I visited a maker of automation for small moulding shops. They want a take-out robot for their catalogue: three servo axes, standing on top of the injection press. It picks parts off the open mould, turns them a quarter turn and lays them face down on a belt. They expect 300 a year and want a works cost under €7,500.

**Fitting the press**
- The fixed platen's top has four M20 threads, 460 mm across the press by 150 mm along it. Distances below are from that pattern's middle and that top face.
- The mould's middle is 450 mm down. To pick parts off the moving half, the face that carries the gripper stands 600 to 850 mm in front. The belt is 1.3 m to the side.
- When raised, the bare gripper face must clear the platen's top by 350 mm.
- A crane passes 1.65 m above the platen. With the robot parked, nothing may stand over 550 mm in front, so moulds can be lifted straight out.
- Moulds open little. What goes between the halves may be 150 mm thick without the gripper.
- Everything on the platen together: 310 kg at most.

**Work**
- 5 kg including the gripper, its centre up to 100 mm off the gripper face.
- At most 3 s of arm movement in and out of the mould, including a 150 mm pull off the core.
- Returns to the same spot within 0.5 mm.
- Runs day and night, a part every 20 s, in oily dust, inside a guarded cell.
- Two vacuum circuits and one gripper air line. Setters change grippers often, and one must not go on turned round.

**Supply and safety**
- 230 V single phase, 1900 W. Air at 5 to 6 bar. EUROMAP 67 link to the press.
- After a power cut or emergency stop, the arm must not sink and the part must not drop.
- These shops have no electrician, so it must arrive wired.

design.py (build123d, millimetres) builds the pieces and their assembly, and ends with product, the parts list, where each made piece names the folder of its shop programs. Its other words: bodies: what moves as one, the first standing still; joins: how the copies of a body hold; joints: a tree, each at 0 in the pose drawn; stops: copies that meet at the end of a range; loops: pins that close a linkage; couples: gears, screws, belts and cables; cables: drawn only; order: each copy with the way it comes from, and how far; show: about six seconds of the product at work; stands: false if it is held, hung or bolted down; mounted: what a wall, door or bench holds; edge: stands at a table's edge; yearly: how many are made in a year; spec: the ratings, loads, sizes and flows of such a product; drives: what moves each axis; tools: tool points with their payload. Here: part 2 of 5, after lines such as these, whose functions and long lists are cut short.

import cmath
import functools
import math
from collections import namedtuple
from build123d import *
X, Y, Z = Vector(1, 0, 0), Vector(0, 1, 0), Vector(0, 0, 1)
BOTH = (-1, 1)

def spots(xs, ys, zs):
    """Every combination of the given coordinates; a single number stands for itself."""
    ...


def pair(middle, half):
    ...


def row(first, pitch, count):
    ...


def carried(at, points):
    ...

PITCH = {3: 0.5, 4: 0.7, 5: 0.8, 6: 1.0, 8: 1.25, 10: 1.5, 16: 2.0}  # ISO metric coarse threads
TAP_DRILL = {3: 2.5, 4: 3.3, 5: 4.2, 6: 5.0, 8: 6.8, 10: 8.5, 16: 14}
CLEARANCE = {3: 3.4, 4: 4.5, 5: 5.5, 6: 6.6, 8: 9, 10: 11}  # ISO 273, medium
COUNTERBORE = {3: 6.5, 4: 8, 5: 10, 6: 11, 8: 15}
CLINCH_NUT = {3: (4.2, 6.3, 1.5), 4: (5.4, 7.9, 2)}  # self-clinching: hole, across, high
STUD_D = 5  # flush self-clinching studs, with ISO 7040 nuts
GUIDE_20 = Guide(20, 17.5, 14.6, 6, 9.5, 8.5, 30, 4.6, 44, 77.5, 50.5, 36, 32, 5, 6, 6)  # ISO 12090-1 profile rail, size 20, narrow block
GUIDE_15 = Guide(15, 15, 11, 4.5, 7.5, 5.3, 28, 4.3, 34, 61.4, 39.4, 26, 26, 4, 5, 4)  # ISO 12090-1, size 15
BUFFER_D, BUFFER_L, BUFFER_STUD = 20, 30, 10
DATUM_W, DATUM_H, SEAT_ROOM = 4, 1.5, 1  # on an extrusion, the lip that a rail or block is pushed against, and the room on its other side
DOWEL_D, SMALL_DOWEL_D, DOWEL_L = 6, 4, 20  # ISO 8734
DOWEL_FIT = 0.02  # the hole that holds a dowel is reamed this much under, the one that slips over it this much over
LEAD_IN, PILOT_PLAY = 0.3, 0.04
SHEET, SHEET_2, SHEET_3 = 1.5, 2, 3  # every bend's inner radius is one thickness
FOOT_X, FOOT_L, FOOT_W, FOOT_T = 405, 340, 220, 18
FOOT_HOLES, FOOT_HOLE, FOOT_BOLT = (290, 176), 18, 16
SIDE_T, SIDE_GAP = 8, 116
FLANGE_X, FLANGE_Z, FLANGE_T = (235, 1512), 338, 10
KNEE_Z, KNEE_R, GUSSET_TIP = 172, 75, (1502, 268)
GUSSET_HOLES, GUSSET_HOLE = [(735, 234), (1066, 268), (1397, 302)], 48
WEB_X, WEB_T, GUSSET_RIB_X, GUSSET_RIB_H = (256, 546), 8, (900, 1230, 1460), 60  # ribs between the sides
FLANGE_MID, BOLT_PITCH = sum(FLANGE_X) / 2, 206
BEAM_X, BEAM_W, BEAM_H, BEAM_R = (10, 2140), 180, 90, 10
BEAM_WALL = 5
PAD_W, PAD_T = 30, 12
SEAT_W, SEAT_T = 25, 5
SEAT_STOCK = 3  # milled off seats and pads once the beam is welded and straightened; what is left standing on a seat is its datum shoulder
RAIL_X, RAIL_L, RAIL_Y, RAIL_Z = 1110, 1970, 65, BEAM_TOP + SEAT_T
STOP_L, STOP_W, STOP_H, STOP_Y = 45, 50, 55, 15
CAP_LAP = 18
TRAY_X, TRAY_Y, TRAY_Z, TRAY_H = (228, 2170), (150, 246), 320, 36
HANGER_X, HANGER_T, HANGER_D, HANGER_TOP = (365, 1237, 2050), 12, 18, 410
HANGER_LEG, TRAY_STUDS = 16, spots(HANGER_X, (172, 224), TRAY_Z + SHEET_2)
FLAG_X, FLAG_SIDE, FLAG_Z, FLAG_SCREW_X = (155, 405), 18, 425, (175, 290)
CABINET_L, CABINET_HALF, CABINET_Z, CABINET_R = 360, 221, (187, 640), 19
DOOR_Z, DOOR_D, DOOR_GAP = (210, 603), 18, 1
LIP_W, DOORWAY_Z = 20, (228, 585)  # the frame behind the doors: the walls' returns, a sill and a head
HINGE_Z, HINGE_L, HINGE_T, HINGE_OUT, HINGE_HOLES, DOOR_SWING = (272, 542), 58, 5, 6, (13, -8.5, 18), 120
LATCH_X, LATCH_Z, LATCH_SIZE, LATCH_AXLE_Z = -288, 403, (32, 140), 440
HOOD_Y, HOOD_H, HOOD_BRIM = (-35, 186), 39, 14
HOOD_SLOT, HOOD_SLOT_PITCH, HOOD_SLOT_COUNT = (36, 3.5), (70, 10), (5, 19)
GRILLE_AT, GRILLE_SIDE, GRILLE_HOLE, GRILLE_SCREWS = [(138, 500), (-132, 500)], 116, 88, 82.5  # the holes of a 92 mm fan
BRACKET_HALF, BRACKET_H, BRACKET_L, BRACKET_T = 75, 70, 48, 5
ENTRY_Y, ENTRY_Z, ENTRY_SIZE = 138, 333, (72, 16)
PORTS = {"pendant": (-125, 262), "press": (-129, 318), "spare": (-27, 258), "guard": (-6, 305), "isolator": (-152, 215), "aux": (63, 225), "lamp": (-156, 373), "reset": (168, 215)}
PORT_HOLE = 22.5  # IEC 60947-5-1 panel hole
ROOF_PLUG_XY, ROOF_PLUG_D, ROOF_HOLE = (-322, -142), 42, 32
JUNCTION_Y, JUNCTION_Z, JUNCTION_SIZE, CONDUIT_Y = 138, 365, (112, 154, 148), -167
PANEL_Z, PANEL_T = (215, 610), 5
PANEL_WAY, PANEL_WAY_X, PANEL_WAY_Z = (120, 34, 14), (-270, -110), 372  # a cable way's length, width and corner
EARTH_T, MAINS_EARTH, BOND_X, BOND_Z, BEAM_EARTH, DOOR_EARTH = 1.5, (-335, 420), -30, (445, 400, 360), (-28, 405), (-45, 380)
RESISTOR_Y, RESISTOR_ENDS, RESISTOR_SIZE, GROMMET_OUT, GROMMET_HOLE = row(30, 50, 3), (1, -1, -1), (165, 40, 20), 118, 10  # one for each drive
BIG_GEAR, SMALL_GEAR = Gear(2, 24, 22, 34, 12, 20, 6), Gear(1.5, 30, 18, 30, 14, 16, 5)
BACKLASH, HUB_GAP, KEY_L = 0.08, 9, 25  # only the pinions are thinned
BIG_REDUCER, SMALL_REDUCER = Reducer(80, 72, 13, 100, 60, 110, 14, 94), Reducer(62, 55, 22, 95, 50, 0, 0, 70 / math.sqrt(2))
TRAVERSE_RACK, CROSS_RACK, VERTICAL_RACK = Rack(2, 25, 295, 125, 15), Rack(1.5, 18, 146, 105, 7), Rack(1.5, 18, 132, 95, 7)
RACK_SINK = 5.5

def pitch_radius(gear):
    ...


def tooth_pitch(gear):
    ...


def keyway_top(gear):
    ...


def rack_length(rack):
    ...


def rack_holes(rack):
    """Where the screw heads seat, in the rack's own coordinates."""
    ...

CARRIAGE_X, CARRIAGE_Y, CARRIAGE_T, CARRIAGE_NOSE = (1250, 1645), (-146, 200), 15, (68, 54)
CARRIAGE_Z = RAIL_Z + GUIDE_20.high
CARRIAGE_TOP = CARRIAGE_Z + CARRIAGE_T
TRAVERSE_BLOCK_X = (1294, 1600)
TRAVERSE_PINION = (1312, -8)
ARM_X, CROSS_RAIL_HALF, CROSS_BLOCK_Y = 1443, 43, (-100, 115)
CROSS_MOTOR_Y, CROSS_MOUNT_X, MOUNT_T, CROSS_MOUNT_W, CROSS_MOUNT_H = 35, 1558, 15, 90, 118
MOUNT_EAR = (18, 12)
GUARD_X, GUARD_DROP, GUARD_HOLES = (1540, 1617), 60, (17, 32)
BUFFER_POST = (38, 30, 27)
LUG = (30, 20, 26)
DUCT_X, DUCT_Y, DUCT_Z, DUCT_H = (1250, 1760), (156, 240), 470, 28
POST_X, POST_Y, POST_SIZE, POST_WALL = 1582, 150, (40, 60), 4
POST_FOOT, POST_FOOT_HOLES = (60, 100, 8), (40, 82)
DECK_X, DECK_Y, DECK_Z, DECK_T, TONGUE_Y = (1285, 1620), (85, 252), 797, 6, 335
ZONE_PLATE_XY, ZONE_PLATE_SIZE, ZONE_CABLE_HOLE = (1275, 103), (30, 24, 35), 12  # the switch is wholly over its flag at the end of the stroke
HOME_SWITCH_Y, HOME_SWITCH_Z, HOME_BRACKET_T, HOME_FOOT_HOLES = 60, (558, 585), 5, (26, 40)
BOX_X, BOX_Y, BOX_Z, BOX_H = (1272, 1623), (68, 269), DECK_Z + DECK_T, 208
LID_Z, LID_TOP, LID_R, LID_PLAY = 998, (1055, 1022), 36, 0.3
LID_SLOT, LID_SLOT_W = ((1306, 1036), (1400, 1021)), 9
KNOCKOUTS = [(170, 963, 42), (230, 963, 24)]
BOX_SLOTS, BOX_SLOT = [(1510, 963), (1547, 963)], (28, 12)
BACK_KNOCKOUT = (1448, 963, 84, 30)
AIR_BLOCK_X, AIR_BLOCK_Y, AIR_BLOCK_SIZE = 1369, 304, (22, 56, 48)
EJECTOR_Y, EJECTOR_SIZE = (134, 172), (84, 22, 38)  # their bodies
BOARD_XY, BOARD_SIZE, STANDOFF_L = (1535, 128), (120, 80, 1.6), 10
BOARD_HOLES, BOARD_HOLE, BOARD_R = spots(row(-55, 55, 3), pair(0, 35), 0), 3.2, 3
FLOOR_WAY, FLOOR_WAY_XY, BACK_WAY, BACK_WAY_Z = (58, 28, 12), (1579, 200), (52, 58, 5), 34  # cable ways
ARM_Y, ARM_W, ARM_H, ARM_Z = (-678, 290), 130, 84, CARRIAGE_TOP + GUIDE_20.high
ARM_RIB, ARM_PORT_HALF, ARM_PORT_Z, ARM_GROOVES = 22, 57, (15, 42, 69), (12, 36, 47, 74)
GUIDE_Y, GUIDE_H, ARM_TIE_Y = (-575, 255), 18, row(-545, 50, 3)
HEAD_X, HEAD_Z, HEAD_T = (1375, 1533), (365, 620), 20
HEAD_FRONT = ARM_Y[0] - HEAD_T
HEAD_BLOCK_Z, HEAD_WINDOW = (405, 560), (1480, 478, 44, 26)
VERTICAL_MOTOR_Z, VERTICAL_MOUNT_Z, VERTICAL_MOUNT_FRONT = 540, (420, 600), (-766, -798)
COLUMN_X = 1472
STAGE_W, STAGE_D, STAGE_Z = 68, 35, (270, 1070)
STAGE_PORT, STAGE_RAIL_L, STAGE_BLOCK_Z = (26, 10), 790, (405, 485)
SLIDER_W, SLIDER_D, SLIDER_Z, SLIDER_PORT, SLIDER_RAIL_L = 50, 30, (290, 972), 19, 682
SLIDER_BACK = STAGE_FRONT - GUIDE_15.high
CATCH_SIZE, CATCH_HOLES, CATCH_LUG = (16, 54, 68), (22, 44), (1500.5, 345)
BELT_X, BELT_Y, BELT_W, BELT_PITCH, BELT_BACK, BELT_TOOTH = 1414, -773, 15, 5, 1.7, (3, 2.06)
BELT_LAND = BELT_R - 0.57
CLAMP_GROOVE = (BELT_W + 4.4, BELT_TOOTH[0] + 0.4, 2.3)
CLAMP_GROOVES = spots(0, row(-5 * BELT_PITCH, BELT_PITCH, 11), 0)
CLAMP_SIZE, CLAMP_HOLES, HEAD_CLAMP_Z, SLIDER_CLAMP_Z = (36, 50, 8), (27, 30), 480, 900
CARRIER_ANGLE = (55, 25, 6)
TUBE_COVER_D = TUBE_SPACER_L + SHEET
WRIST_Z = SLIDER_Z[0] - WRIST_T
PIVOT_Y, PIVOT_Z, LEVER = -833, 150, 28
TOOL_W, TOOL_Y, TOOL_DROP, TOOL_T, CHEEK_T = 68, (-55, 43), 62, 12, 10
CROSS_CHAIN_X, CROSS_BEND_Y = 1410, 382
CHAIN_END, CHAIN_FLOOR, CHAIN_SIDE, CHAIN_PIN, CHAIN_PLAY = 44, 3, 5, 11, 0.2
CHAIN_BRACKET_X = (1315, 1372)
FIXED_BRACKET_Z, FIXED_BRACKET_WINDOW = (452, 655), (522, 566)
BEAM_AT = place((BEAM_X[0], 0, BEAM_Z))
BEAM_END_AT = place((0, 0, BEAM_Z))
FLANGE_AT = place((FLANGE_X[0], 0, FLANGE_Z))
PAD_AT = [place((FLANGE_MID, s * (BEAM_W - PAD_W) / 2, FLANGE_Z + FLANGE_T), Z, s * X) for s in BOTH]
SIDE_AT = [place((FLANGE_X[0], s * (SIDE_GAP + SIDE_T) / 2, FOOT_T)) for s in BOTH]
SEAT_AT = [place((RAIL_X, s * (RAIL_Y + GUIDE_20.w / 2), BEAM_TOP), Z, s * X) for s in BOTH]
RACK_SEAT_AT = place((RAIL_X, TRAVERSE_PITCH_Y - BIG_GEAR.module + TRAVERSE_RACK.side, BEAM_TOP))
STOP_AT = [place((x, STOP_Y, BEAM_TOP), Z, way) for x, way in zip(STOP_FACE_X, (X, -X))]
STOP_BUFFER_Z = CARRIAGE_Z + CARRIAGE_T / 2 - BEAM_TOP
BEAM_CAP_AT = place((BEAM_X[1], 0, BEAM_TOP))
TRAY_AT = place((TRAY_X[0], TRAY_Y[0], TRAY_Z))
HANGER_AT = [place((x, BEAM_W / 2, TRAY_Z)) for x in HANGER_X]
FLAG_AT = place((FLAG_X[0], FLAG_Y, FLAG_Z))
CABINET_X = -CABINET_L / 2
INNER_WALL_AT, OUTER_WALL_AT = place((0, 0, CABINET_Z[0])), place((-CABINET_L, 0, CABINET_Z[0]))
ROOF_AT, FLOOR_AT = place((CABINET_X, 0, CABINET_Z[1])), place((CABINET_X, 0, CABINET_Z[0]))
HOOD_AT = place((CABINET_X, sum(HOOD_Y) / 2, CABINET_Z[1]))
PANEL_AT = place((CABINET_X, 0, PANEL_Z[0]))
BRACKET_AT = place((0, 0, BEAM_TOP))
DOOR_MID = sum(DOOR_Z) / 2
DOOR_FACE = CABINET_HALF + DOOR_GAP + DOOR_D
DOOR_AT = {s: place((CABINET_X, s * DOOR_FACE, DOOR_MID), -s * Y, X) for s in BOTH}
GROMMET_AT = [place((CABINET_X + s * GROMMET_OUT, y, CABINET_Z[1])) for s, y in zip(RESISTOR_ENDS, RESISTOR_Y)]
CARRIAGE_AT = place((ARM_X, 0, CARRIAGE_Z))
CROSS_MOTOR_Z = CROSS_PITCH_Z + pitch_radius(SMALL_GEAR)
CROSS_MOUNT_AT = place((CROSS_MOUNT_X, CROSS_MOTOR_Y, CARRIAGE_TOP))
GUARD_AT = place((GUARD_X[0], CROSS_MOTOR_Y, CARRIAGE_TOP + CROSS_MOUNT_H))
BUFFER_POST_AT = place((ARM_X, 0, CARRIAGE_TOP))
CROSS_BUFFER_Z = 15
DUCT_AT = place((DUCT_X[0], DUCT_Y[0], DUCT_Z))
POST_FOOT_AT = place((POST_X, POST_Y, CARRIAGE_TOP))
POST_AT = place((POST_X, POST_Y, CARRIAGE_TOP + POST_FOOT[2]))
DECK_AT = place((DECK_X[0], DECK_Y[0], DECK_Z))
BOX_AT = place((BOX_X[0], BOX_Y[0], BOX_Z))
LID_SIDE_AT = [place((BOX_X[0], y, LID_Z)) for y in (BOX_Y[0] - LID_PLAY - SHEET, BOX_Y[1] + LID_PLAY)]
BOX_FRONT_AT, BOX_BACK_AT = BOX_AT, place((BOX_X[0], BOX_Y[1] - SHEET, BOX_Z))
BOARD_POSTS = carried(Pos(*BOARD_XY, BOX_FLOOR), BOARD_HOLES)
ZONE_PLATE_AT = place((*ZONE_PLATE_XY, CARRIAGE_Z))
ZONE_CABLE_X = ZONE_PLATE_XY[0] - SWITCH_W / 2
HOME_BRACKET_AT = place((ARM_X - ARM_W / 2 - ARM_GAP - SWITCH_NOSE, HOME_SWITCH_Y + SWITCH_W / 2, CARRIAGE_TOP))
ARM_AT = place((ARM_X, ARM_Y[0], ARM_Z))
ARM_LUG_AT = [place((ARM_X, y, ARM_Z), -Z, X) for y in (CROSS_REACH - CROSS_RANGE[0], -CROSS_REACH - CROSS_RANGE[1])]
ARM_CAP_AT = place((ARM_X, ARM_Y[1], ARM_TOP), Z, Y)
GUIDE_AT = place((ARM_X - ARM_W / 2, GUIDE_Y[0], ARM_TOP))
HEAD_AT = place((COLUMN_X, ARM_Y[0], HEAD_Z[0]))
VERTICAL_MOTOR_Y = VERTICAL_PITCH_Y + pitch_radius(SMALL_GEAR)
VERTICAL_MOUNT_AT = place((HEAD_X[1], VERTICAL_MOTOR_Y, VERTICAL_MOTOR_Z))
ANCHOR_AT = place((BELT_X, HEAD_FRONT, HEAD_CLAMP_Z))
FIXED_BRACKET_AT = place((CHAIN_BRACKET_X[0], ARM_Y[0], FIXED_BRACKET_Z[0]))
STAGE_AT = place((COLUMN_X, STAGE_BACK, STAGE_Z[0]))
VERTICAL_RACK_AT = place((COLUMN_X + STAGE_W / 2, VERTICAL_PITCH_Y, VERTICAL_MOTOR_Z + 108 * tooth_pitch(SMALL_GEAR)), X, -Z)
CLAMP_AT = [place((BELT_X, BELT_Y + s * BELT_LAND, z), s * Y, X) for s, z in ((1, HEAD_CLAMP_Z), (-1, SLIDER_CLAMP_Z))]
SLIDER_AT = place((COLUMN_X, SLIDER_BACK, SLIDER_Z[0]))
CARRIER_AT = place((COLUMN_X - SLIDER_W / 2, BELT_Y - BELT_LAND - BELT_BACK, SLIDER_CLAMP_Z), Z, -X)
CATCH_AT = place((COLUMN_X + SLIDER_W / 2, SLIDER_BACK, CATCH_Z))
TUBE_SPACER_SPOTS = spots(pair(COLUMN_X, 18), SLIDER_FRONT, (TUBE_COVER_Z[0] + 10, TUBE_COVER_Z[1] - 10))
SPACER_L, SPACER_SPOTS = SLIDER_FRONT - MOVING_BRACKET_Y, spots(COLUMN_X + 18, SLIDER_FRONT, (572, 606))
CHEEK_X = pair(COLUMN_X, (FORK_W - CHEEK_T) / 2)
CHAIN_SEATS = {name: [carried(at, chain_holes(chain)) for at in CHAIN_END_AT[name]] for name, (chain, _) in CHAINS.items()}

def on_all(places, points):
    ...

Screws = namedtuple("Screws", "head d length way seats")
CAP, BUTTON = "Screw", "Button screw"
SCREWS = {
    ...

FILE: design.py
    "catch": Screws(CAP, 6, 20, -X, carried(CATCH_AT, spots(CATCH_SIZE[0] - 6.5, -CATCH_HOLES[0], pair(CATCH_SIZE[2] / 2, CATCH_HOLES[1] / 2)))),
    "tube cover": Screws(BUTTON, 3, 6, Y, [p - Y * TUBE_COVER_D for p in TUBE_SPACER_SPOTS]),
    "moving bracket": Screws(CAP, 4, 10, Y, [p - Y * (SPACER_L + SHEET_3) for p in SPACER_SPOTS]),
    "vertical chain head": Screws(BUTTON, 4, 8, -Y, CHAIN_SEATS["Vertical"][1]),
    "knuckle": Screws(CAP, 6, 20, -Z, spots(COLUMN_X, pair(SLIDER_BACK - SLIDER_D / 2, 8), WRIST_Z + 8)),
    "wrist": Screws(CAP, 6, 30, Z, spots(pair(COLUMN_X, SLIDER_PORT), SLIDER_BACK - SLIDER_D / 2, WRIST_Z)),

    "cheeks": Screws(CAP, 5, 16, Z, spots(CHEEK_X, (PIVOT_Y - 10, PIVOT_Y + 22), PIVOT_Z - TOOL_DROP + 5.5)),
}
# Jobs whose threads are clinch nuts, with the distance from the screw's head to the far face of the sheet
CLINCHED = {
    "hood": 2 * SHEET, "resistors": 2 + SHEET, "lid front": 2 * SHEET + LID_PLAY, "lid back": 2 * SHEET + LID_PLAY, "wall hinges": HINGE_T + SHEET_2,
    "traverse chain foot": CHAIN_FLOOR + SHEET_2, "traverse chain head": CHAIN_FLOOR + SHEET_2, "vertical chain foot": CHAIN_FLOOR + SHEET_2, "vertical chain head": CHAIN_FLOOR + SHEET_3,
}

# ---- Dowels by job: diameter, how far each stands out of the piece it is pressed into, which way, and where on that face
# The guide blocks of one rail are pushed against theirs; the others locate a piece and take its shear.
Dowels = namedtuple("Dowels", "d proud way seats")
BESIDE_BLOCK = (GUIDE_20.block_w + DOWEL_D) / 2
DOWELS = {
    "end stops": Dowels(DOWEL_D, 6, -Z, on_all(STOP_AT, spots(-STOP_L / 2, pair(0, 16), 0))),
    "traverse blocks": Dowels(DOWEL_D, 5, -Z, spots(TRAVERSE_BLOCK_X, -RAIL_Y - BESIDE_BLOCK, CARRIAGE_Z)),
    "cross blocks": Dowels(DOWEL_D, 5, Z, spots(ARM_X - CROSS_RAIL_HALF - BESIDE_BLOCK, CROSS_BLOCK_Y, CARRIAGE_TOP)),
    "head blocks": Dowels(DOWEL_D, 5, -Y, spots(COLUMN_X - BESIDE_BLOCK, HEAD_FRONT, HEAD_BLOCK_Z)),
    "vertical mount": Dowels(DOWEL_D, 8, -X, spots(HEAD_X[1], ARM_Y[0] - HEAD_T / 2, (462, VERTICAL_MOTOR_Z))),
    "knuckle": Dowels(SMALL_DOWEL_D, 7, -Z, spots(pair(COLUMN_X, 8), SLIDER_BACK - SLIDER_D / 2, WRIST_Z)),
    "wrist": Dowels(SMALL_DOWEL_D, 7, Z, [Vector(COLUMN_X + s * SLIDER_PORT, SLIDER_BACK - SLIDER_D / 2 + s * 9, SLIDER_Z[0]) for s in BOTH]),
}


# ---- Features that many pieces share; each works on the piece being built
LOW = (Align.MIN, Align.MIN, Align.MIN)
STANDING = (Align.CENTER, Align.CENTER, Align.MIN)
CUT = Mode.SUBTRACT
SKETCH_PLANE = {"x": (Plane.YZ, 1, X), "y": (Plane.XZ, -1, Y), "z": (Plane.XY, 1, Z)}


def block(xs, ys, zs, mode=Mode.ADD):
    with Locations((min(xs), min(ys), min(zs))):
        Box(*(max(v) - min(v) for v in (xs, ys, zs)), align=LOW, mode=mode)


def rounds(points, way, d, length, mode=Mode.ADD):
    """Cylinders that start at the points and run the given way."""
    with Locations(*[Plane(origin=p, z_dir=way).location for p in points]):
        Cylinder(d / 2, length, align=STANDING, mode=mode)


def drill(points, way, d, depth):
    rounds(points, way, d, depth, CUT)


def fitted_bore(points, way, d, depth):
    """A through bore for a pilot, bush or pin, with a lead-in at each end."""
    drill(points, way, d, depth)
    with Locations(*[Plane(origin=p + way * end, z_dir=way * s).location for p in points for end, s in ((0, 1), (depth, -1))]):
        Cone(d / 2 + LEAD_IN, d / 2, LEAD_IN, align=STANDING, mode=CUT)


def blind_bore(points, way, d, depth):
    """A reamed hole for a pin, with its lead-in and the drill's point."""
    drill(points, way, d, depth)
    for start, cone in ((0, (d / 2 + LEAD_IN, d / 2, LEAD_IN)), (depth, (d / 2, 0, 0.3 * d))):
        with Locations(*[Plane(origin=p + way * start, z_dir=way).location for p in points]):
            Cone(*cone, align=STANDING, mode=CUT)


def outline(corners):
    """A sketch from corners (u, v) or (u, v, radius)."""
    with BuildSketch() as sketch:
        Polygon(*[c[:2] for c in corners], align=None)
        for u, v, radius in (c for c in corners if len(c) > 2):
            fillet(sketch.vertices().sort_by_distance((u, v, 0))[0], radius)
    return sketch.sketch


def oblong(us, vs, radius=0):
    return [(u, v, radius) if radius else (u, v) for u, v in ((us[0], vs[0]), (us[1], vs[0]), (us[1], vs[1]), (us[0], vs[1]))]


def prism(axis, span, shape, mode=Mode.ADD):
    """Extrudes a sketch, or a list of corners, along an axis; its u and v are the other two axes in their order."""
    plane, sign, way = SKETCH_PLANE[axis]
    sketch = outline(shape) if isinstance(shape, list) else shape
    extrude(plane.offset(sign * min(span)) * sketch, amount=max(span) - min(span), dir=way, mode=mode)


def slots(centres, length, width, angle=0):
    with BuildSketch() as sketch:
        with Locations(*centres):
            SlotOverall(length, width, rotation=angle)
    return sketch.sketch


def folded(line, t):
    """The section of a bent sheet: one face follows the line, the metal lies to its left; a third number is a bend's inner radius."""
    points = [Vector(*p[:2]) for p in line]
    ways = [(b - a).normalized() for a, b in zip(points, points[1:])]
    lefts = [Z.cross(w) for w in ways]
    near, far = [line[0][:2]], [tuple(points[0] + lefts[0] * t)[:2]]
    for k in range(1, len(line) - 1):
        inner = line[k][2] if len(line[k]) > 2 else t
        turns_left = ways[k - 1].cross(ways[k]).Z > 0
        mitre = points[k] + (lefts[k - 1] + lefts[k]) * (t / (1 + lefts[k - 1].dot(lefts[k])))
        near.append((*line[k][:2], inner + t * turns_left))
        far.append((mitre.X, mitre.Y, inner + t * (not turns_left)))
    return near + [line[-1][:2], tuple(points[-1] + lefts[-1] * t)[:2]] + far[::-1]


def turned(profile, mode=Mode.ADD):
    """Revolves a profile of (radius, z) about z."""
    revolve(Plane.XZ * outline(profile), axis=Axis.Z, mode=mode)


def hexagon(flats, span, mode=Mode.ADD):
    with BuildSketch() as sketch:
        RegularPolygon(flats / 2, 6, major_radius=False)
    prism("z", span, sketch.sketch, mode)


def local(job, at, table=SCREWS):
    """The seats and the way of a job's screws or dowels in the coordinates of a piece that stands at that place."""
    back = at.inverse()
    return carried(back, table[job].seats), (back * Pos(table[job].way)).position - back.position


def clearance_holes(job, at, counterbore=0):
    """Holes for a job's shanks, and counterbores for the heads over that depth."""
    (seats, way), screws = local(job, at), SCREWS[job]
    drill(seats, way, CLEARANCE[screws.d], screws.length)
    if counterbore:
        drill(seats, -way, COUNTERBORE[screws.d], counterbore)


def clinch_holes(job, at):
    (seats, way), screws = local(job, at), SCREWS[job]
    drill(seats, way, CLINCH_NUT[screws.d][0], CLINCHED[job])


def dowel_holes(job, at, through=0, mating=False):
    """The holes that a job's dowels are pressed into, or those of the mating piece: blind, or through a wall of that thickness."""
    (seats, way), dowels = local(job, at, DOWELS), DOWELS[job]
    way, d, length = (way, dowels.d + DOWEL_FIT, dowels.proud) if mating else (-way, dowels.d - DOWEL_FIT, DOWEL_L - dowels.proud)
    if through:
        fitted_bore(seats, way, d, through)
    else:
        blind_bore(seats, way, d, length + 2)


def way_outline(size, u=0, v=0, grown=0):
    length, width, corner = size
    return oblong(pair(u, length / 2 + grown), pair(v, width / 2 + grown), corner + grown)


def blind_threads(points, way, d, depth):
    """A thread to that depth, with the tap drill three pitches deeper and its point."""
    core, run_out = TAP_DRILL[d], 3 * PITCH[d]
    drill(points, way, d, depth)
    drill(points, way, core, depth + run_out)
    with Locations(*[Plane(origin=p + way * (depth + run_out), z_dir=way).location for p in points]):
        Cone(core / 2, 0, core * 0.3, align=STANDING, mode=CUT)


def tapped_holes(job, at, through=0):
    """The threads that a job's screws go into: blind, or through a wall that ends within that much of the tip."""
    (seats, way), screws = local(job, at), SCREWS[job]
    if through:
        drill(seats, way, screws.d, screws.length + through)
    else:
        blind_threads(seats, way, screws.d, screws.length + math.ceil(2 * PITCH[screws.d]))


def tooth_outline(gear):
    """Involute teeth of 20 degrees, the first on +x."""
    r, angle = pitch_radius(gear), math.radians(20)
    base, root, tip = r * math.cos(angle), r - 1.25 * gear.module, r + gear.module
    involute = lambda a: math.tan(a) - a
    half = lambda at: (tooth_pitch(gear) / 2 - BACKLASH) / (2 * r) + involute(angle) - involute(math.acos(min(base / at, 1)))
    radii = [base + (tip - base) * f for f in (0, 0.1, 0.3, 0.6, 1)]
    polar = lambda at, a: (at * math.cos(a), at * math.sin(a))
    step = 2 * math.pi / gear.teeth
    with BuildSketch() as sketch:
        with BuildLine():
            for mid in row(0, step, gear.teeth):
                for s in BOTH:
                    Spline(*[polar(at, mid + s * half(at)) for at in radii])
                    Line(polar(root, mid + s * half(base)), polar(base, mid + s * half(base)))
                ThreePointArc(*[polar(tip, mid + k * half(tip)) for k in (-1, 0, 1)])
                ThreePointArc(polar(root, mid + half(base)), polar(root, mid + step / 2), polar(root, mid + step - half(base)))
        make_face()
    return sketch.sketch


# ---- Pedestal: laser-cut plate, MIG welded; foot and flange are faced after welding
def foot_holes(z):
    return spots(pair(0, FOOT_HOLES[0] / 2), pair(0, FOOT_HOLES[1] / 2), z)


def make_foot():
    with BuildPart() as foot:
        prism("z", (0, FOOT_T), oblong(pair(0, FOOT_L / 2), pair(0, FOOT_W / 2), 5))
        drill(foot_holes(0), Z, FOOT_HOLE, FOOT_T)
    return foot.part


def pedestal_side(with_threads):
    x0, top, leg = FLANGE_X[0], FLANGE_Z - FOOT_T, FOOT_L - 2
    with BuildPart() as side:
        prism("y", pair(0, SIDE_T / 2), [(2, 0), (leg, 0), (leg, KNEE_Z - FOOT_T, KNEE_R), (GUSSET_TIP[0] - x0, GUSSET_TIP[1] - FOOT_T, 12), (FLANGE_X[1] - x0 - 4, top), (2, top)])
        drill([Vector(x - x0, -SIDE_T / 2, z - FOOT_T) for x, z in GUSSET_HOLES], Y, GUSSET_HOLE, SIDE_T)
        if with_threads:
            for job in ("oiler", "regulator"):
                tapped_holes(job, SIDE_AT[1], 5)
    return side.part


def make_front_side():
    return pedestal_side(False)


def make_rear_side():
    return pedestal_side(True)


def make_pedestal_web():
    with BuildPart() as web:
        block((0, WEB_T), pair(0, SIDE_GAP / 2), (0, FLANGE_Z - FOOT_T))
    return web.part


def make_gusset_rib():
    with BuildPart() as rib:
        block((0, WEB_T), pair(0, SIDE_GAP / 2), (-GUSSET_RIB_H, 0))
    return rib.part


def make_pedestal_flange():
    x0 = FLANGE_X[0]
    with BuildPart() as flange:
        prism("z", (0, FLANGE_T), oblong((0, FLANGE_X[1] - x0), pair(0, BEAM_W / 2), 4))
        edges = [*WEB_X, *GUSSET_RIB_X]
        for a, b in zip(edges, edges[1:]):  # windows between the ribs let the torch in
            prism("z", (0, FLANGE_T), oblong((a - x0 + 30, b - x0 - 22), pair(0, 42), 20), CUT)
        clearance_holes("beam", FLANGE_AT)
    return flange.part


# ---- Beam: hollow section with welded strips; it is straightened, then milled on its pads and seats, and drilled
def make_beam():
    length = BEAM_X[1] - BEAM_X[0]
    with BuildPart() as beam:
        prism("x", (0, length), oblong(pair(0, BEAM_W / 2), (0, BEAM_H), BEAM_R))
        prism("x", (0, length), oblong(pair(0, BEAM_W / 2 - BEAM_WALL), (BEAM_WALL, BEAM_H - BEAM_WALL), BEAM_R - BEAM_WALL), CUT)
        for job in ("traverse rails", "traverse rack", "end stops", "beam cap", "hangers", "zone flag", "bracket foot"):
            tapped_holes(job, BEAM_AT, 2)
        dowel_holes("end stops", BEAM_AT, mating=True)
    return beam.part


def make_beam_end():
    with BuildPart() as plate:
        prism("x", (0, BEAM_X[0]), oblong(pair(0, BEAM_W / 2), (0, BEAM_H), BEAM_R))
        for job in ("cabinet", "beam earth"):
            tapped_holes(job, BEAM_END_AT, 2)
    return plate.part


def make_beam_pad():
    with BuildPart() as pad:
        block([x - FLANGE_MID for x in FLANGE_X], pair(0, PAD_W / 2), (0, PAD_T))
        tapped_holes("beam", PAD_AT[0], 4)
    return pad.part


def seat_strip(job, at, length):
    """The rail or rack is pushed against the shoulder, whose face is y = 0."""
    with BuildPart() as strip:
        block(pair(0, length / 2), (DATUM_W - SEAT_W, DATUM_W), (0, SEAT_T + SEAT_STOCK))
        block(pair(0, length / 2), (-SEAT_W, 0), (SEAT_T, SEAT_T + SEAT_STOCK), CUT)
        tapped_holes(job, at, 2)
    return strip.part


def make_rail_seat():
    return seat_strip("traverse rails", SEAT_AT[0], RAIL_L)


def make_rack_seat():
    return seat_strip("traverse rack", RACK_SEAT_AT, RAIL_L - 60)


def make_end_stop():
    with BuildPart() as stop:
        block((-STOP_L, 0), pair(0, STOP_W / 2), (0, STOP_H))
        chamfer(stop.edges().filter_by(Axis.Z), 3)
        clearance_holes("end stops", STOP_AT[0], STOP_H)
        dowel_holes("end stops", STOP_AT[0])
        blind_threads([Vector(0, 0, STOP_BUFFER_Z)], -X, 6, BUFFER_STUD + 2)
    return stop.part


def end_cap(width, depth, reach, chin, job, at):
    """A nose that closes a section's end: top, raked face and two cheeks from one blank."""
    t, half = SHEET, width / 2
    rake = (reach - chin) / (depth + t)
    with BuildPart() as cap:
        prism("y", pair(0, half - t), folded([(chin, -depth), (reach, t), (-CAP_LAP, t)], t))
        prism("x", (0.5, reach - 3 * t), folded([(half + t, -depth), (half + t, t), (-half - t, t), (-half - t, -depth)], t))
        for s in BOTH:
            prism("y", (s * (half - t / 2), s * (half + 2 * t)), [(reach - 3 * t, -4 * t), (chin - 3 * t + 3 * t * rake + 1, -depth), (reach, -depth)], CUT)
        clearance_holes(job, at)
    return cap.part


def make_beam_cap():
    return end_cap(BEAM_W - 2 * SHEET, BEAM_H, 68, 48, "beam cap", BEAM_CAP_AT)


def make_chain_tray():
    length, width = TRAY_X[1] - TRAY_X[0], TRAY_Y[1] - TRAY_Y[0]
    with BuildPart() as tray:
        prism("x", (0, length), folded([(0, TRAY_H), (0, 0), (width, 0), (width, TRAY_H)], SHEET_2))
        prism("y", (0, width), [(0, 10), (85, TRAY_H), (0, TRAY_H)], CUT)
        drill(carried(TRAY_AT.inverse(), TRAY_STUDS), -Z, STUD_D, SHEET_2)
        clinch_holes("traverse chain foot", TRAY_AT)
    return tray.part


def hanger(top):
    """An L that hangs from the beam's rear face and reaches under the tray."""
    reach, high = TRAY_Y[1] - BEAM_W / 2 - 6, top - TRAY_Z
    with BuildPart() as bar:
        prism("x", pair(0, HANGER_T / 2), [(0, -HANGER_LEG, 6), (reach, -HANGER_LEG, 3), (reach, 0), (HANGER_D, 0, 8), (HANGER_D, high, 2), (0, high)])
        clearance_holes("hangers", HANGER_AT[0])
        drill(carried(HANGER_AT[0].inverse(), TRAY_STUDS[:2]), -Z, CLEARANCE[STUD_D], SHEET_2 + HANGER_LEG)
    return bar.part


def make_tray_hanger():
    return hanger(HANGER_TOP)


def make_flag_hanger():
    return hanger(FLAG_Z)


def make_zone_flag():
    """Steel: the carriage's switch sees it while the arm is over the mould."""
    with BuildPart() as flag:
        block((0, FLAG_X[1] - FLAG_X[0]), pair(0, FLAG_SIDE / 2), (0, FLAG_SIDE))
        clearance_holes("zone flag", FLAG_AT, RACK_SINK)
    return flag.part


# ---- Cabinet: bent sheet, welded, powder coated
def cabinet_wall(inward):
    """An end wall with a return behind each door; inward is the sign of x toward the cabinet's middle."""
    t, high = SHEET_2, CABINET_Z[1] - CABINET_Z[0]
    low, top = DOOR_Z[0] - CABINET_Z[0] - 1, DOOR_Z[1] - CABINET_Z[0] + 1
    sill, head = [z - CABINET_Z[0] for z in DOORWAY_Z]
    face, waist = DOOR_FACE - SHEET, CABINET_HALF - 2 * t
    half = [(face, SHEET, SHEET), (face, low), (CABINET_HALF, low), (CABINET_HALF, sill - t), (waist, sill - t),
            (waist, head + t), (CABINET_HALF, head + t), (CABINET_HALF, top), (face, top), (face, high - SHEET, CABINET_R)]
    prism("x", (0, inward * t), half + [(-c[0], *c[1:]) for c in half[::-1]])
    lip = [(inward * LIP_W, CABINET_HALF), (0, CABINET_HALF), (0, -CABINET_HALF), (inward * LIP_W, -CABINET_HALF)]
    prism("z", (sill, head), folded(lip[::inward], t))


def make_inner_wall():
    with BuildPart() as wall:
        cabinet_wall(-1)
        for job in ("cabinet", "bracket back", "entry", "beam earth"):
            clearance_holes(job, INNER_WALL_AT)
        clinch_holes("wall hinges", INNER_WALL_AT)
        drill([Vector(0, y, z - CABINET_Z[0]) for y, z in PORTS.values()], -X, PORT_HOLE, SHEET_2)
        prism("x", (-SHEET_2, 0), oblong(pair(ENTRY_Y, ENTRY_SIZE[0] / 2), pair(ENTRY_Z - CABINET_Z[0], ENTRY_SIZE[1] / 2), 3), CUT)
    return wall.part

def make_outer_wall():
    with BuildPart() as wall:
        cabinet_wall(1)
        for job in ("fan", "grille", "junction box"):
            clearance_holes(job, OUTER_WALL_AT)
        drill([Vector(0, y, z - CABINET_Z[0]) for y, z in GRILLE_AT], X, GRILLE_HOLE, SHEET_2)
        drill([Vector(0, CONDUIT_Y, JUNCTION_Z - CABINET_Z[0])], X, PORT_HOLE, SHEET_2)
    return wall.part


def make_cabinet_roof():
    """It is closed: the slotted hood cools only the braking resistors, and the cabinet breathes through its filter grilles."""
    drop = DOOR_Z[1] + 1.5 - CABINET_Z[1]
    with BuildPart() as roof:
        prism("x", pair(0, CABINET_L / 2), folded([(DOOR_FACE, drop), (DOOR_FACE, 0, CABINET_R), (-DOOR_FACE, 0, CABINET_R), (-DOOR_FACE, drop)], SHEET))
        drill([Vector(ROOF_PLUG_XY[0] - CABINET_X, ROOF_PLUG_XY[1], 0)], -Z, ROOF_HOLE, SHEET)
        drill(carried(ROOF_AT.inverse(), [at.position for at in GROMMET_AT]), -Z, GROMMET_HOLE, SHEET)
        clinch_holes("hood", ROOF_AT)
        clinch_holes("resistors", ROOF_AT)
    return roof.part


def make_cabinet_floor():
    rise = DOOR_Z[0] - 1.5 - CABINET_Z[0]
    with BuildPart() as floor:
        prism("x", pair(0, CABINET_L / 2), folded([(-DOOR_FACE, rise), (-DOOR_FACE, 0), (DOOR_FACE, 0), (DOOR_FACE, rise)], SHEET))
    return floor.part


def make_door_lip():
    """Sill or head of a doorway: with the walls' returns it makes the face that the door's seal presses on"""
    edge, shut, reach = DOORWAY_Z[1] - DOOR_MID, DOOR_Z[1] + 1.5 - DOOR_MID, DOOR_FACE - SHEET - CABINET_HALF
    with BuildPart() as lip:
        prism("x", pair(0, CABINET_L / 2 - SHEET_2), folded([(0, edge), (0, shut), (reach, shut)], SHEET_2))
    return lip.part


def door(side):
    t, half_l, half_h = SHEET, CABINET_L / 2, (DOOR_Z[1] - DOOR_Z[0]) / 2
    name = "front" if side < 0 else "rear"
    with BuildPart() as leaf:
        prism("y", pair(0, half_h - 2 * t), folded([(-half_l, DOOR_D), (-half_l, 0), (half_l, 0), (half_l, DOOR_D)], t))
        prism("x", pair(0, half_l - 2 * t), folded([(-half_h, DOOR_D), (-half_h, 0), (half_h, 0), (half_h, DOOR_D)], t))
        drill([Vector(LATCH_X - CABINET_X, side * (LATCH_AXLE_Z - DOOR_MID), 0)], Z, 20.5, t)
        drill([Vector(DOOR_EARTH[0] - CABINET_X, side * (DOOR_EARTH[1] - DOOR_MID), 0)], Z, STUD_D, t)  # earth stud
        clearance_holes(f"{name} latch", DOOR_AT[side])
        clearance_holes(f"{name} door hinges", DOOR_AT[side])
    return leaf.part


def make_front_door():
    return door(-1)


def make_rear_door():
    return door(1)


def make_hood():
    t, half_l, half_w = SHEET, CABINET_L / 2, (HOOD_Y[1] - HOOD_Y[0]) / 2
    brim = half_w + HOOD_BRIM
    with BuildPart() as hood:
        prism("x", pair(0, half_l - 2 * t), folded([(brim, t), (half_w, t), (half_w, HOOD_H), (-half_w, HOOD_H), (-half_w, t), (-brim, t)], t))
        prism("y", pair(0, half_w - 2 * t), folded([(half_l, 0.5), (half_l, HOOD_H), (-half_l, HOOD_H), (-half_l, 0.5)], t))
        grid = GridLocations(*HOOD_SLOT_PITCH, *HOOD_SLOT_COUNT).local_locations
        prism("z", (HOOD_H - t, HOOD_H), slots(grid, *HOOD_SLOT), CUT)
        clearance_holes("hood", HOOD_AT)
    return hood.part


def make_mounting_panel():
    """It stands across the cabinet's middle and carries it to the beam, with drives behind and controls in front"""
    half = CABINET_L / 2 - SHEET_2
    with BuildPart() as panel:
        block(pair(0, half), (0, PANEL_T), (0, PANEL_Z[1] - PANEL_Z[0]))
        block((half - 40, half), (0, PANEL_T), pair(PORTS["guard"][1] - PANEL_Z[0], 22), CUT)  # room for the socket beside the panel
        for x in PANEL_WAY_X:
            prism("y", (0, PANEL_T), way_outline(PANEL_WAY, x - CABINET_X, PANEL_WAY_Z - PANEL_Z[0]), CUT)
        for job in ("rear apparatus", "front apparatus", "front earth", "rear earth", "drive earth"):
            tapped_holes(job, PANEL_AT, 1)
    return panel.part


def make_cabinet_bracket():
    t, half = BRACKET_T, BRACKET_HALF
    with BuildPart() as bracket:
        prism("y", pair(0, half - 2 * t), folded([(0, BRACKET_H), (0, 0), (BRACKET_L, 0)], t))
        prism("z", (3 * t, BRACKET_H), folded([(BRACKET_L, half), (0, half), (0, -half), (BRACKET_L, -half)], t))
        for s in BOTH:
            prism("y", (s * (half - t), s * half), [(22, BRACKET_H), (BRACKET_L, 22), (BRACKET_L, BRACKET_H)], CUT)
        clearance_holes("bracket foot", BRACKET_AT)
        tapped_holes("bracket back", BRACKET_AT, 1)
    return bracket.part


# ---- Racks and pinions, C45. The traverse rack lies against its shoulder; the two short ones are set to their pinions in their clearance holes
def rack_bar(rack, with_flag=False):
    m, p, slope = rack.module, tooth_pitch(rack), math.tan(math.radians(20))
    half_tooth = lambda y: p / 4 - y * slope
    teeth = [(mid + s * half_tooth(y), y) for mid in row(p / 2, p, rack.teeth) for s, y in ((-1, -1.25 * m), (-1, m), (1, m), (1, -1.25 * m))]
    length, back = rack_length(rack), m - rack.side
    with BuildPart() as bar:
        prism("z", (0, rack.side), [(0, back), (length, back), (length, -1.25 * m), *teeth[::-1], (0, -1.25 * m)])
        drill(rack_holes(rack), -Z, CLEARANCE[5], rack.side)
        drill(rack_holes(rack), Z, 9.5, RACK_SINK)
        if with_flag:
            tapped_holes("up flag", VERTICAL_RACK_AT)
    return bar.part


def make_traverse_rack():
    return rack_bar(TRAVERSE_RACK)


def make_cross_rack():
    return rack_bar(CROSS_RACK)


def make_vertical_rack():
    return rack_bar(VERTICAL_RACK, with_flag=True)


def set_screw_z(gear):
    return gear.width + gear.hub_l / 2


def pinion(gear):
    r, hub, top = gear.bore / 2, gear.hub_d / 2, gear.width + gear.hub_l
    with BuildPart() as wheel:
        prism("z", (0, gear.width), tooth_outline(gear))
        turned([(0, gear.width), (hub, gear.width), (hub, top - 0.5), (hub - 0.5, top), (0, top)])
        turned([(0, 0), (r, 0), (r, top - 0.5), (r + 0.5, top), (0, top)], CUT)
        block((0, keyway_top(gear)), pair(0, gear.key / 2), (0, top), CUT)
        drill([Vector(0, 0, set_screw_z(gear))], Y, 5, hub)
    return wheel.part


def make_traverse_pinion():
    return pinion(BIG_GEAR)


def make_arm_pinion():
    return pinion(SMALL_GEAR)


# ---- Carriage: milled 6061, anodised black
def make_carriage_plate():
    (x0, x1), (y0, y1), (run, rise) = [x - ARM_X for x in CARRIAGE_X], CARRIAGE_Y, CARRIAGE_NOSE
    with BuildPart() as plate:
        prism("z", (0, CARRIAGE_T), [(x0, y1, 8), (x0, y0 + rise, 8), (x0 + run, y0, 8), (x1 - run, y0, 8), (x1, y0 + rise, 8), (x1, y1, 8)])
        fitted_bore([Vector(TRAVERSE_PINION[0] - ARM_X, TRAVERSE_PINION[1], 0)], Z, BIG_REDUCER.pilot + PILOT_PLAY, CARRIAGE_T)
        for job in ("traverse blocks", "cross blocks", "buffer post"):
            clearance_holes(job, CARRIAGE_AT, CARRIAGE_T)
        for job in ("traverse reducer", "cross mount", "duct", "post", "home bracket", "zone plate"):
            tapped_holes(job, CARRIAGE_AT, 8)
        for job in ("traverse blocks", "cross blocks"):
            dowel_holes(job, CARRIAGE_AT, CARRIAGE_T)
        drill([Vector(ZONE_CABLE_X - ARM_X, ZONE_PLATE_XY[1], 0)], Z, ZONE_CABLE_HOLE, CARRIAGE_T)
    return plate.part


def make_cross_mount():
    half = CROSS_MOUNT_W / 2
    with BuildPart() as mount:
        side = [(half + MOUNT_EAR[0], 0), (half + MOUNT_EAR[0], MOUNT_EAR[1], 1), (half, MOUNT_EAR[1], 5.5), (half, CROSS_MOUNT_H, 5)]
        prism("x", (0, MOUNT_T), side + [(-c[0], *c[1:]) for c in side[::-1]])
        fitted_bore([Vector(0, 0, CROSS_MOTOR_Z - CARRIAGE_TOP)], X, SMALL_REDUCER.pilot + PILOT_PLAY, MOUNT_T)
        clearance_holes("cross reducer", CROSS_MOUNT_AT, MOUNT_T)
        clearance_holes("cross mount", CROSS_MOUNT_AT)
        tapped_holes("guard", CROSS_MOUNT_AT)
    return mount.part


def make_pinion_guard():
    half = CROSS_MOUNT_W / 2 + 2 + SHEET
    with BuildPart() as guard:
        prism("x", (0, GUARD_X[1] - GUARD_X[0]), folded([(half, -GUARD_DROP), (half, SHEET), (-half, SHEET), (-half, -GUARD_DROP)], SHEET))
        clearance_holes("guard", GUARD_AT)
        drill([p + X * GUARD_HOLES[0] for p in local("guard", GUARD_AT)[0]], -Z, CLEARANCE[4], SHEET)
    return guard.part


def make_buffer_post():
    w, d, h = BUFFER_POST
    with BuildPart() as post:
        block(pair(0, w / 2), pair(0, d / 2), (0, h))
        chamfer(post.edges().filter_by(Axis.Z), 2)
        drill([Vector(0, -d / 2, CROSS_BUFFER_Z)], Y, 6, d)
        tapped_holes("buffer post", BUFFER_POST_AT)
    return post.part


def make_stop_lug():
    w, d, h = LUG
    with BuildPart() as lug:
        block(pair(0, w / 2), pair(0, d / 2), (0, h))
        chamfer(lug.edges().filter_by(Axis.Z), 1.5)
        clearance_holes("arm lugs", ARM_LUG_AT[0], h)
    return lug.part


def make_cable_duct():
    t, length, width, top = SHEET_2, DUCT_X[1] - DUCT_X[0], DUCT_Y[1] - DUCT_Y[0], CARRIAGE_Z - DUCT_Z
    with BuildPart() as duct:
        prism("x", (0, length), folded([(-24, top - t), (0, top - t), (0, 0), (width, 0), (width, DUCT_H)], t))
        prism("y", (width - t, width), slots([(x, 17) for x in row(18, 22, 20)], 14, 7, 90), CUT)  # slots for cable ties
        clearance_holes("duct", DUCT_AT)
        clinch_holes("traverse chain head", DUCT_AT)
    return duct.part


def make_zone_plate():
    reach, width, drop = ZONE_PLATE_SIZE
    with BuildPart() as plate:
        prism("y", pair(0, width / 2), folded([(reach, 0), (0, 0), (0, -drop)], SHEET_3))
        clearance_holes("zone plate", ZONE_PLATE_AT)
        tapped_holes("zone switch", ZONE_PLATE_AT, 1)
    return plate.part


def make_home_bracket():
    with BuildPart() as bracket:
        prism("x", pair(0, 10), folded([(0, HOME_SWITCH_Z[1] - CARRIAGE_TOP + 12), (0, 0), (HOME_FOOT_HOLES[1] + 8, 0)], HOME_BRACKET_T))
        clearance_holes("home bracket", HOME_BRACKET_AT)
        tapped_holes("home switches", HOME_BRACKET_AT, 2)
    return bracket.part


# ---- Post and valve box
def make_post_foot():
    with BuildPart() as foot:
        prism("z", (0, POST_FOOT[2]), oblong(pair(0, POST_FOOT[0] / 2), pair(0, POST_FOOT[1] / 2), 4))
        drill([Vector(0, 0, 0)], Z, 18, POST_FOOT[2])  # vent
        clearance_holes("post", POST_FOOT_AT)
    return foot.part


def make_post():
    high = DECK_Z - POST_AT.position.Z
    with BuildPart() as post:
        prism("z", (0, high), oblong(*[pair(0, v / 2) for v in POST_SIZE], 2 * POST_WALL))
        prism("z", (0, high), oblong(*[pair(0, v / 2 - POST_WALL) for v in POST_SIZE], POST_WALL), CUT)
        tapped_holes("distributor", POST_AT, 1)
    return post.part


def floor_way(at):
    return way_outline(FLOOR_WAY, FLOOR_WAY_XY[0] - at.position.X, FLOOR_WAY_XY[1] - at.position.Y)


def make_deck():
    length, width = DECK_X[1] - DECK_X[0], DECK_Y[1] - DECK_Y[0]
    left, right, tip = AIR_BLOCK_X - AIR_BLOCK_SIZE[0] / 2 - DECK_X[0], CROSS_CHAIN_X + 30 - DECK_X[0], TONGUE_Y - DECK_Y[0]
    with BuildPart() as deck:
        prism("z", (0, DECK_T), [(0, 0, 6), (length, 0, 6), (length, width, 6), (right, width, 6), (right, tip, 6), (left, tip, 6), (left, width, 6), (0, width, 6)])
        prism("z", (0, DECK_T), floor_way(DECK_AT), CUT)
        for job in ("valve box", "manifold", "ejectors", "cross chain foot"):
            tapped_holes(job, DECK_AT, 2)
        clearance_holes("air block", DECK_AT)
        drill(carried(DECK_AT.inverse(), BOARD_POSTS), -Z, 3, DECK_T + SHEET)
    return deck.part


def make_valve_box():
    t, length, width = SHEET, BOX_X[1] - BOX_X[0], BOX_Y[1] - BOX_Y[0]
    with BuildPart() as box:
        prism("y", (t, width - t), folded([(0, BOX_H), (0, 0), (length, 0), (length, BOX_H)], t))
        prism("x", (0, t), oblong((EJECTOR_Y[0] - BOX_Y[0] - 15, EJECTOR_Y[1] - BOX_Y[0] + 15), (8, 40), 2), CUT)
        for y, z, d in KNOCKOUTS:  # each hangs by two bridges
            with BuildSketch(mode=Mode.PRIVATE) as slit:
                with Locations((y - BOX_Y[0], z - BOX_Z)):
                    Circle(d / 2)
                    Circle(d / 2 - t, mode=CUT)
                    Rectangle(d + 2, 2, mode=CUT)
            prism("x", (0, t), slit.sketch, CUT)
        prism("z", (0, t), floor_way(BOX_AT), CUT)
        for job in ("valve box", "manifold", "ejectors"):
            clearance_holes(job, BOX_AT)
        drill(carried(BOX_AT.inverse(), BOARD_POSTS), -Z, CLEARANCE[3], t)
    return box.part


def box_side():
    length = BOX_X[1] - BOX_X[0]
    prism("y", (0, SHEET), [(0, 0, 2 * SHEET), (length, 0, 2 * SHEET), (length, BOX_H), (0, BOX_H)])


def make_box_front():
    with BuildPart() as side:
        box_side()
        clinch_holes("lid front", BOX_FRONT_AT)
    return side.part


def make_box_back():
    with BuildPart() as side:
        box_side()
        prism("y", (0, SHEET), way_outline(BACK_WAY, CROSS_CHAIN_X - BOX_X[0], BACK_WAY_Z), CUT)
        prism("y", (0, SHEET), slots([(x - BOX_X[0], z - BOX_Z) for x, z in BOX_SLOTS], *BOX_SLOT, 90), CUT)
        x, z, length, high = BACK_KNOCKOUT
        with BuildSketch(mode=Mode.PRIVATE) as slit:  # it hangs by four bridges
            with Locations((x - BOX_X[0], z - BOX_Z)):
                Rectangle(length, high)
                Rectangle(length - 2 * SHEET, high - 2 * SHEET, mode=CUT)
                with GridLocations(length / 2, 0, 2, 1):
                    Rectangle(2, high + 2, mode=CUT)
        prism("y", (0, SHEET), slit.sketch, CUT)
        clinch_holes("lid back", BOX_BACK_AT)
    return side.part


def lid_line():
    """The lid's outer face, from the low end to the high one."""
    out, length = LID_PLAY + SHEET, BOX_X[1] - BOX_X[0]
    return [(length + out, 0), (length + out, LID_TOP[1] - LID_Z, 3), (-out, LID_TOP[0] - LID_Z, LID_R), (-out, 0)]


def make_lid():
    with BuildPart() as lid:
        prism("y", (-LID_PLAY, BOX_Y[1] - BOX_Y[0] + LID_PLAY), folded(lid_line(), SHEET))
    return lid.part


def make_lid_side():
    (xa, za), (xb, zb) = LID_SLOT
    with BuildPart() as side:
        prism("y", (0, SHEET), [(*c[:2], c[2] + SHEET) if len(c) > 2 else c for c in lid_line()])
        middle, angle = ((xa + xb) / 2 - BOX_X[0], (za + zb) / 2 - LID_Z), math.degrees(math.atan2(zb - za, xb - xa))
        prism("y", (0, SHEET), slots([middle], xb - xa + LID_SLOT_W, LID_SLOT_W, angle), CUT)
        clearance_holes("lid front", LID_SIDE_AT[0])
    return side.part


def make_io_board():
    """Valve drivers and switch inputs"""
    with BuildPart() as board:
        prism("z", (0, BOARD_SIZE[2]), oblong(pair(0, BOARD_SIZE[0] / 2), pair(0, BOARD_SIZE[1] / 2), BOARD_R))
        drill(BOARD_HOLES, Z, BOARD_HOLE, BOARD_SIZE[2])
    return board.part


# ---- Extrusions, 6063, anodised
def seat_span(width, middle=0):
    """Across a milled seat for a rail or block, from its datum side."""
    return middle - width / 2, middle + width / 2 + SEAT_ROOM


def seat_pad(width, middle, rise):
    """The corners of the extruded strip that a rail's seat is milled into."""
    left, right = pair(middle, width / 2 + DATUM_W)
    return [(left, 0), (left, rise), (right, rise), (right, 0)]


CROSS_RAIL_SEATS = [seat_span(GUIDE_20.w, u) for u in pair(0, CROSS_RAIL_HALF)]
STAGE_RAIL_SEAT, STAGE_BLOCK_SEAT, SLIDER_RAIL_SEAT = seat_span(GUIDE_20.w), seat_span(GUIDE_15.block_w), seat_span(GUIDE_15.w)


def arm_section():
    """Outline, chambers and screw ports of the crosswise arm."""
    half, rib = ARM_W / 2, ARM_W / 2 + ARM_RIB
    grooves = lambda s, levels: [p for v in levels for p in ((s * half, v - 1.5), (s * (half - 1), v - 0.5), (s * (half - 1), v + 0.5), (s * half, v + 1.5))]
    pads = [p for u in pair(0, CROSS_RAIL_HALF) for p in seat_pad(GUIDE_20.w, u, -DATUM_H)]
    edge = [(-half + 2, 0), *pads, (rib, 0), (rib, CROSS_RACK.side), (half, CROSS_RACK.side + 3), *grooves(1, ARM_GROOVES[1:]), (half, ARM_H - 2), (half - 2, ARM_H),
            (-half + 2, ARM_H), (-half, ARM_H - 2), *grooves(-1, ARM_GROOVES)[::-1], (-half, 2)]
    chamber = [(2, 11), (14, 11), (18, 5), (30, 5), (34, 11), (51, 11), (51, 21), (60, 23), (60, 34), (51, 36), (51, 48), (60, 50), (60, 61), (51, 63), (51, 78), (2, 78)]
    chambers = [chamber, [(-u, v) for u, v in chamber[::-1]], oblong((half + 1, rib - 8), (4, CROSS_RACK.side - 4))]
    return edge, chambers, [(s * ARM_PORT_HALF, v) for s in BOTH for v in ARM_PORT_Z]


def stage_section():
    half, runner = STAGE_W / 2, GUIDE_15.block_w / 2
    front_pad = [(runner, -STAGE_D), (runner, -STAGE_D - DATUM_H), (-runner - DATUM_W, -STAGE_D - DATUM_H), (-runner - DATUM_W, -STAGE_D)]
    edge = [(-half + 1.5, 0), *seat_pad(GUIDE_20.w, 0, DATUM_H), (half - 1.5, 0), (half, -1.5), (half, -STAGE_D), *front_pad, (-half + 1.5, -STAGE_D), (-half, -STAGE_D + 1.5), (-half, -1.5)]
    chamber = [(7, -4), (19, -4), (19, -17), (23, -19), (23, -STAGE_D + 3), (19, -STAGE_D + 3), (18, -STAGE_D + 6), (7, -STAGE_D + 6)]
    return edge[::-1], [chamber[::-1], [(-u, v) for u, v in chamber]], [(s * STAGE_PORT[0], -STAGE_PORT[1]) for s in BOTH]


def slider_section():
    half = SLIDER_W / 2
    edge = [(-half + 1.5, 0), *seat_pad(GUIDE_15.w, 0, DATUM_H), (half - 1.5, 0), (half, -1.5), (half, -SLIDER_D + 1.5), (half - 1.5, -SLIDER_D),
            (-half + 1.5, -SLIDER_D), (-half, -SLIDER_D + 1.5), (-half, -1.5)]
    return edge[::-1], [oblong(pair(0, 12), (-SLIDER_D + 4, -7))], [(s * SLIDER_PORT, -SLIDER_D / 2) for s in BOTH]


def extrusion(axis, length, section):
    edge, chambers, ports = section
    prism(axis, (0, length), edge)
    for chamber in chambers:
        prism(axis, (0, length), chamber, CUT)
    drill([Vector(u, 0, v) if axis == "y" else Vector(u, v, 0) for u, v in ports], SKETCH_PLANE[axis][2], TAP_DRILL[6], length)


def make_cross_arm():
    length = ARM_Y[1] - ARM_Y[0]
    with BuildPart() as arm:
        extrusion("y", length, arm_section())
        for seat in CROSS_RAIL_SEATS:
            block(seat, (0, length), (-DATUM_H, 0), CUT)
        for job in ("head", "cross rails", "cross rack", "arm lugs", "targets", "arm cap", "chain guide", "cross chain head"):
            tapped_holes(job, ARM_AT, 2)
    return arm.part


def make_first_stage():
    length = STAGE_Z[1] - STAGE_Z[0]
    with BuildPart() as stage:
        extrusion("z", length, stage_section())
        block(STAGE_RAIL_SEAT, (0, DATUM_H), (0, length), CUT)
        block(STAGE_BLOCK_SEAT, (-STAGE_D - DATUM_H, -STAGE_D), (0, length), CUT)
        for job in ("bottom plate", "top plate"):
            tapped_holes(job, STAGE_AT, 2)
        tapped_holes("vertical rack", STAGE_AT, 4)
        for job in ("stage rail", "catch lug"):
            tapped_holes(job, STAGE_AT)
        clearance_holes("stage blocks", STAGE_AT, STAGE_D)
    return stage.part


def make_second_stage():
    length = SLIDER_Z[1] - SLIDER_Z[0]
    with BuildPart() as stage:
        extrusion("z", length, slider_section())
        block(SLIDER_RAIL_SEAT, (0, DATUM_H), (0, length), CUT)
        for job in ("wrist", "slider rail"):
            tapped_holes(job, SLIDER_AT, 2)
        for d, spacers in ((3, TUBE_SPACER_SPOTS), (4, SPACER_SPOTS)):
            drill(carried(SLIDER_AT.inverse(), spacers), Y, d, SLIDER_D / 2 - 2)
        tapped_holes("carrier", SLIDER_AT, 6)
        tapped_holes("catch", SLIDER_AT, 3)
        dowel_holes("wrist", SLIDER_AT, mating=True)
    return stage.part


# ---- Crosswise arm's fittings and the head
def make_arm_cap():
    return end_cap(ARM_W, ARM_H, 48, 26, "arm cap", ARM_CAP_AT)


def make_chain_guide():
    length = GUIDE_Y[1] - GUIDE_Y[0]
    with BuildPart() as guide:
        prism("y", (0, length), folded([(0, GUIDE_H), (0, 0), (ARM_W / 2 + 20, 0)], SHEET))
        for end, way in ((0, 1), (length, -1)):
            prism("x", (0, SHEET), [(end, 8), (end + way * 45, GUIDE_H), (end, GUIDE_H)], CUT)
        clearance_holes("chain guide", GUIDE_AT)
        clearance_holes("cross chain head", GUIDE_AT)
    return guide.part


def make_head_plate():
    x, z, length, width = HEAD_WINDOW
    with BuildPart() as plate:
        prism("y", (-HEAD_T, 0), oblong([v - COLUMN_X for v in HEAD_X], (0, HEAD_Z[1] - HEAD_Z[0]), 3))
        prism("y", (-HEAD_T, 0), slots([(x - COLUMN_X, z - HEAD_Z[0])], length, width), CUT)
        for job in ("head", "head blocks", "anchor"):
            clearance_holes(job, HEAD_AT, HEAD_T)
        for job in ("head lugs", "fixed bracket"):
            tapped_holes(job, HEAD_AT, HEAD_T)
        tapped_holes("vertical mount", HEAD_AT)
        dowel_holes("head blocks", HEAD_AT, HEAD_T)
        dowel_holes("vertical mount", HEAD_AT, mating=True)
    return plate.part


def make_vertical_mount():
    back, front, nose = [y - VERTICAL_MOTOR_Y for y in (ARM_Y[0], *VERTICAL_MOUNT_FRONT)]
    low, top = [z - VERTICAL_MOTOR_Z for z in VERTICAL_MOUNT_Z]
    with BuildPart() as mount:
        prism("x", (0, MOUNT_T), [(back, low, 3), (back, top, 3), (nose, top, 2), (nose, top - 18, 8), (front, -52, 8), (back - 26, low, 5)])
        fitted_bore([Vector(0, 0, 0)], X, SMALL_REDUCER.pilot + PILOT_PLAY, MOUNT_T)
        clearance_holes("vertical reducer", VERTICAL_MOUNT_AT, MOUNT_T)
        clearance_holes("vertical mount", VERTICAL_MOUNT_AT)
        tapped_holes("top switch", VERTICAL_MOUNT_AT)
        dowel_holes("vertical mount", VERTICAL_MOUNT_AT, MOUNT_T)
    return mount.part


def make_fixed_bracket():
    t, high = SHEET_2, FIXED_BRACKET_Z[1] - FIXED_BRACKET_Z[0]
    width, tab = CHAIN_BRACKET_X[1] - CHAIN_BRACKET_X[0], HEAD_X[0] + 22 - CHAIN_BRACKET_X[0]
    with BuildPart() as bracket:
        prism("y", (0, t), [(2 * t, 0, 3), (tab, 0, 3), (tab, 58, 3), (width + 2, 58, 3), (width + 2, high, 3), (2 * t, high)])
        prism("z", (40, high), folded([(20, t), (0, t), (0, -36)], t))
        prism("x", (0, t), [(-36, high - 14), (-26, high), (-36, high)], CUT)
        prism("y", (0, t), oblong((8, width - 3), [z - FIXED_BRACKET_Z[0] for z in FIXED_BRACKET_WINDOW], 4), CUT)
        prism("y", (0, t), slots([(width / 2 + 2, z) for z in (22, 44, 170, 188)], 32, 5, 12), CUT)
        clearance_holes("fixed bracket", FIXED_BRACKET_AT)
        clinch_holes("vertical chain foot", FIXED_BRACKET_AT)
    return bracket.part


# ---- Telescope
def make_belt_anchor():
    w, h, _ = CLAMP_SIZE
    reach = HEAD_FRONT - (BELT_Y + BELT_LAND + BELT_BACK)
    with BuildPart() as anchor:
        prism("x", pair(0, w / 2), oblong((-reach, 0), pair(0, h / 2), 2))
        drill([Vector(-w / 2, -reach / 2, 0)], X, 14, w)
        tapped_holes("anchor", ANCHOR_AT)
        tapped_holes("head clamp", ANCHOR_AT)
    return anchor.part


def make_belt_clamp():
    w, h, t = CLAMP_SIZE
    with BuildPart() as clamp:
        prism("z", (-t, 0), oblong(pair(0, w / 2), pair(0, h / 2), 2))
        prism("z", (-CLAMP_GROOVE[2], 0), slots(CLAMP_GROOVES, *CLAMP_GROOVE[:2]), CUT)
        clearance_holes("head clamp", CLAMP_AT[0])
    return clamp.part


def make_belt_carrier():
    w, h, t = CARRIER_ANGLE
    with BuildPart() as carrier:
        prism("z", pair(0, CLAMP_SIZE[1] / 2), [(0, 0), (w, 0), (w, t), (t, t), (t, h), (0, h)])
        clearance_holes("carrier", CARRIER_AT)
        tapped_holes("slider clamp", CARRIER_AT, 1)
    return carrier.part
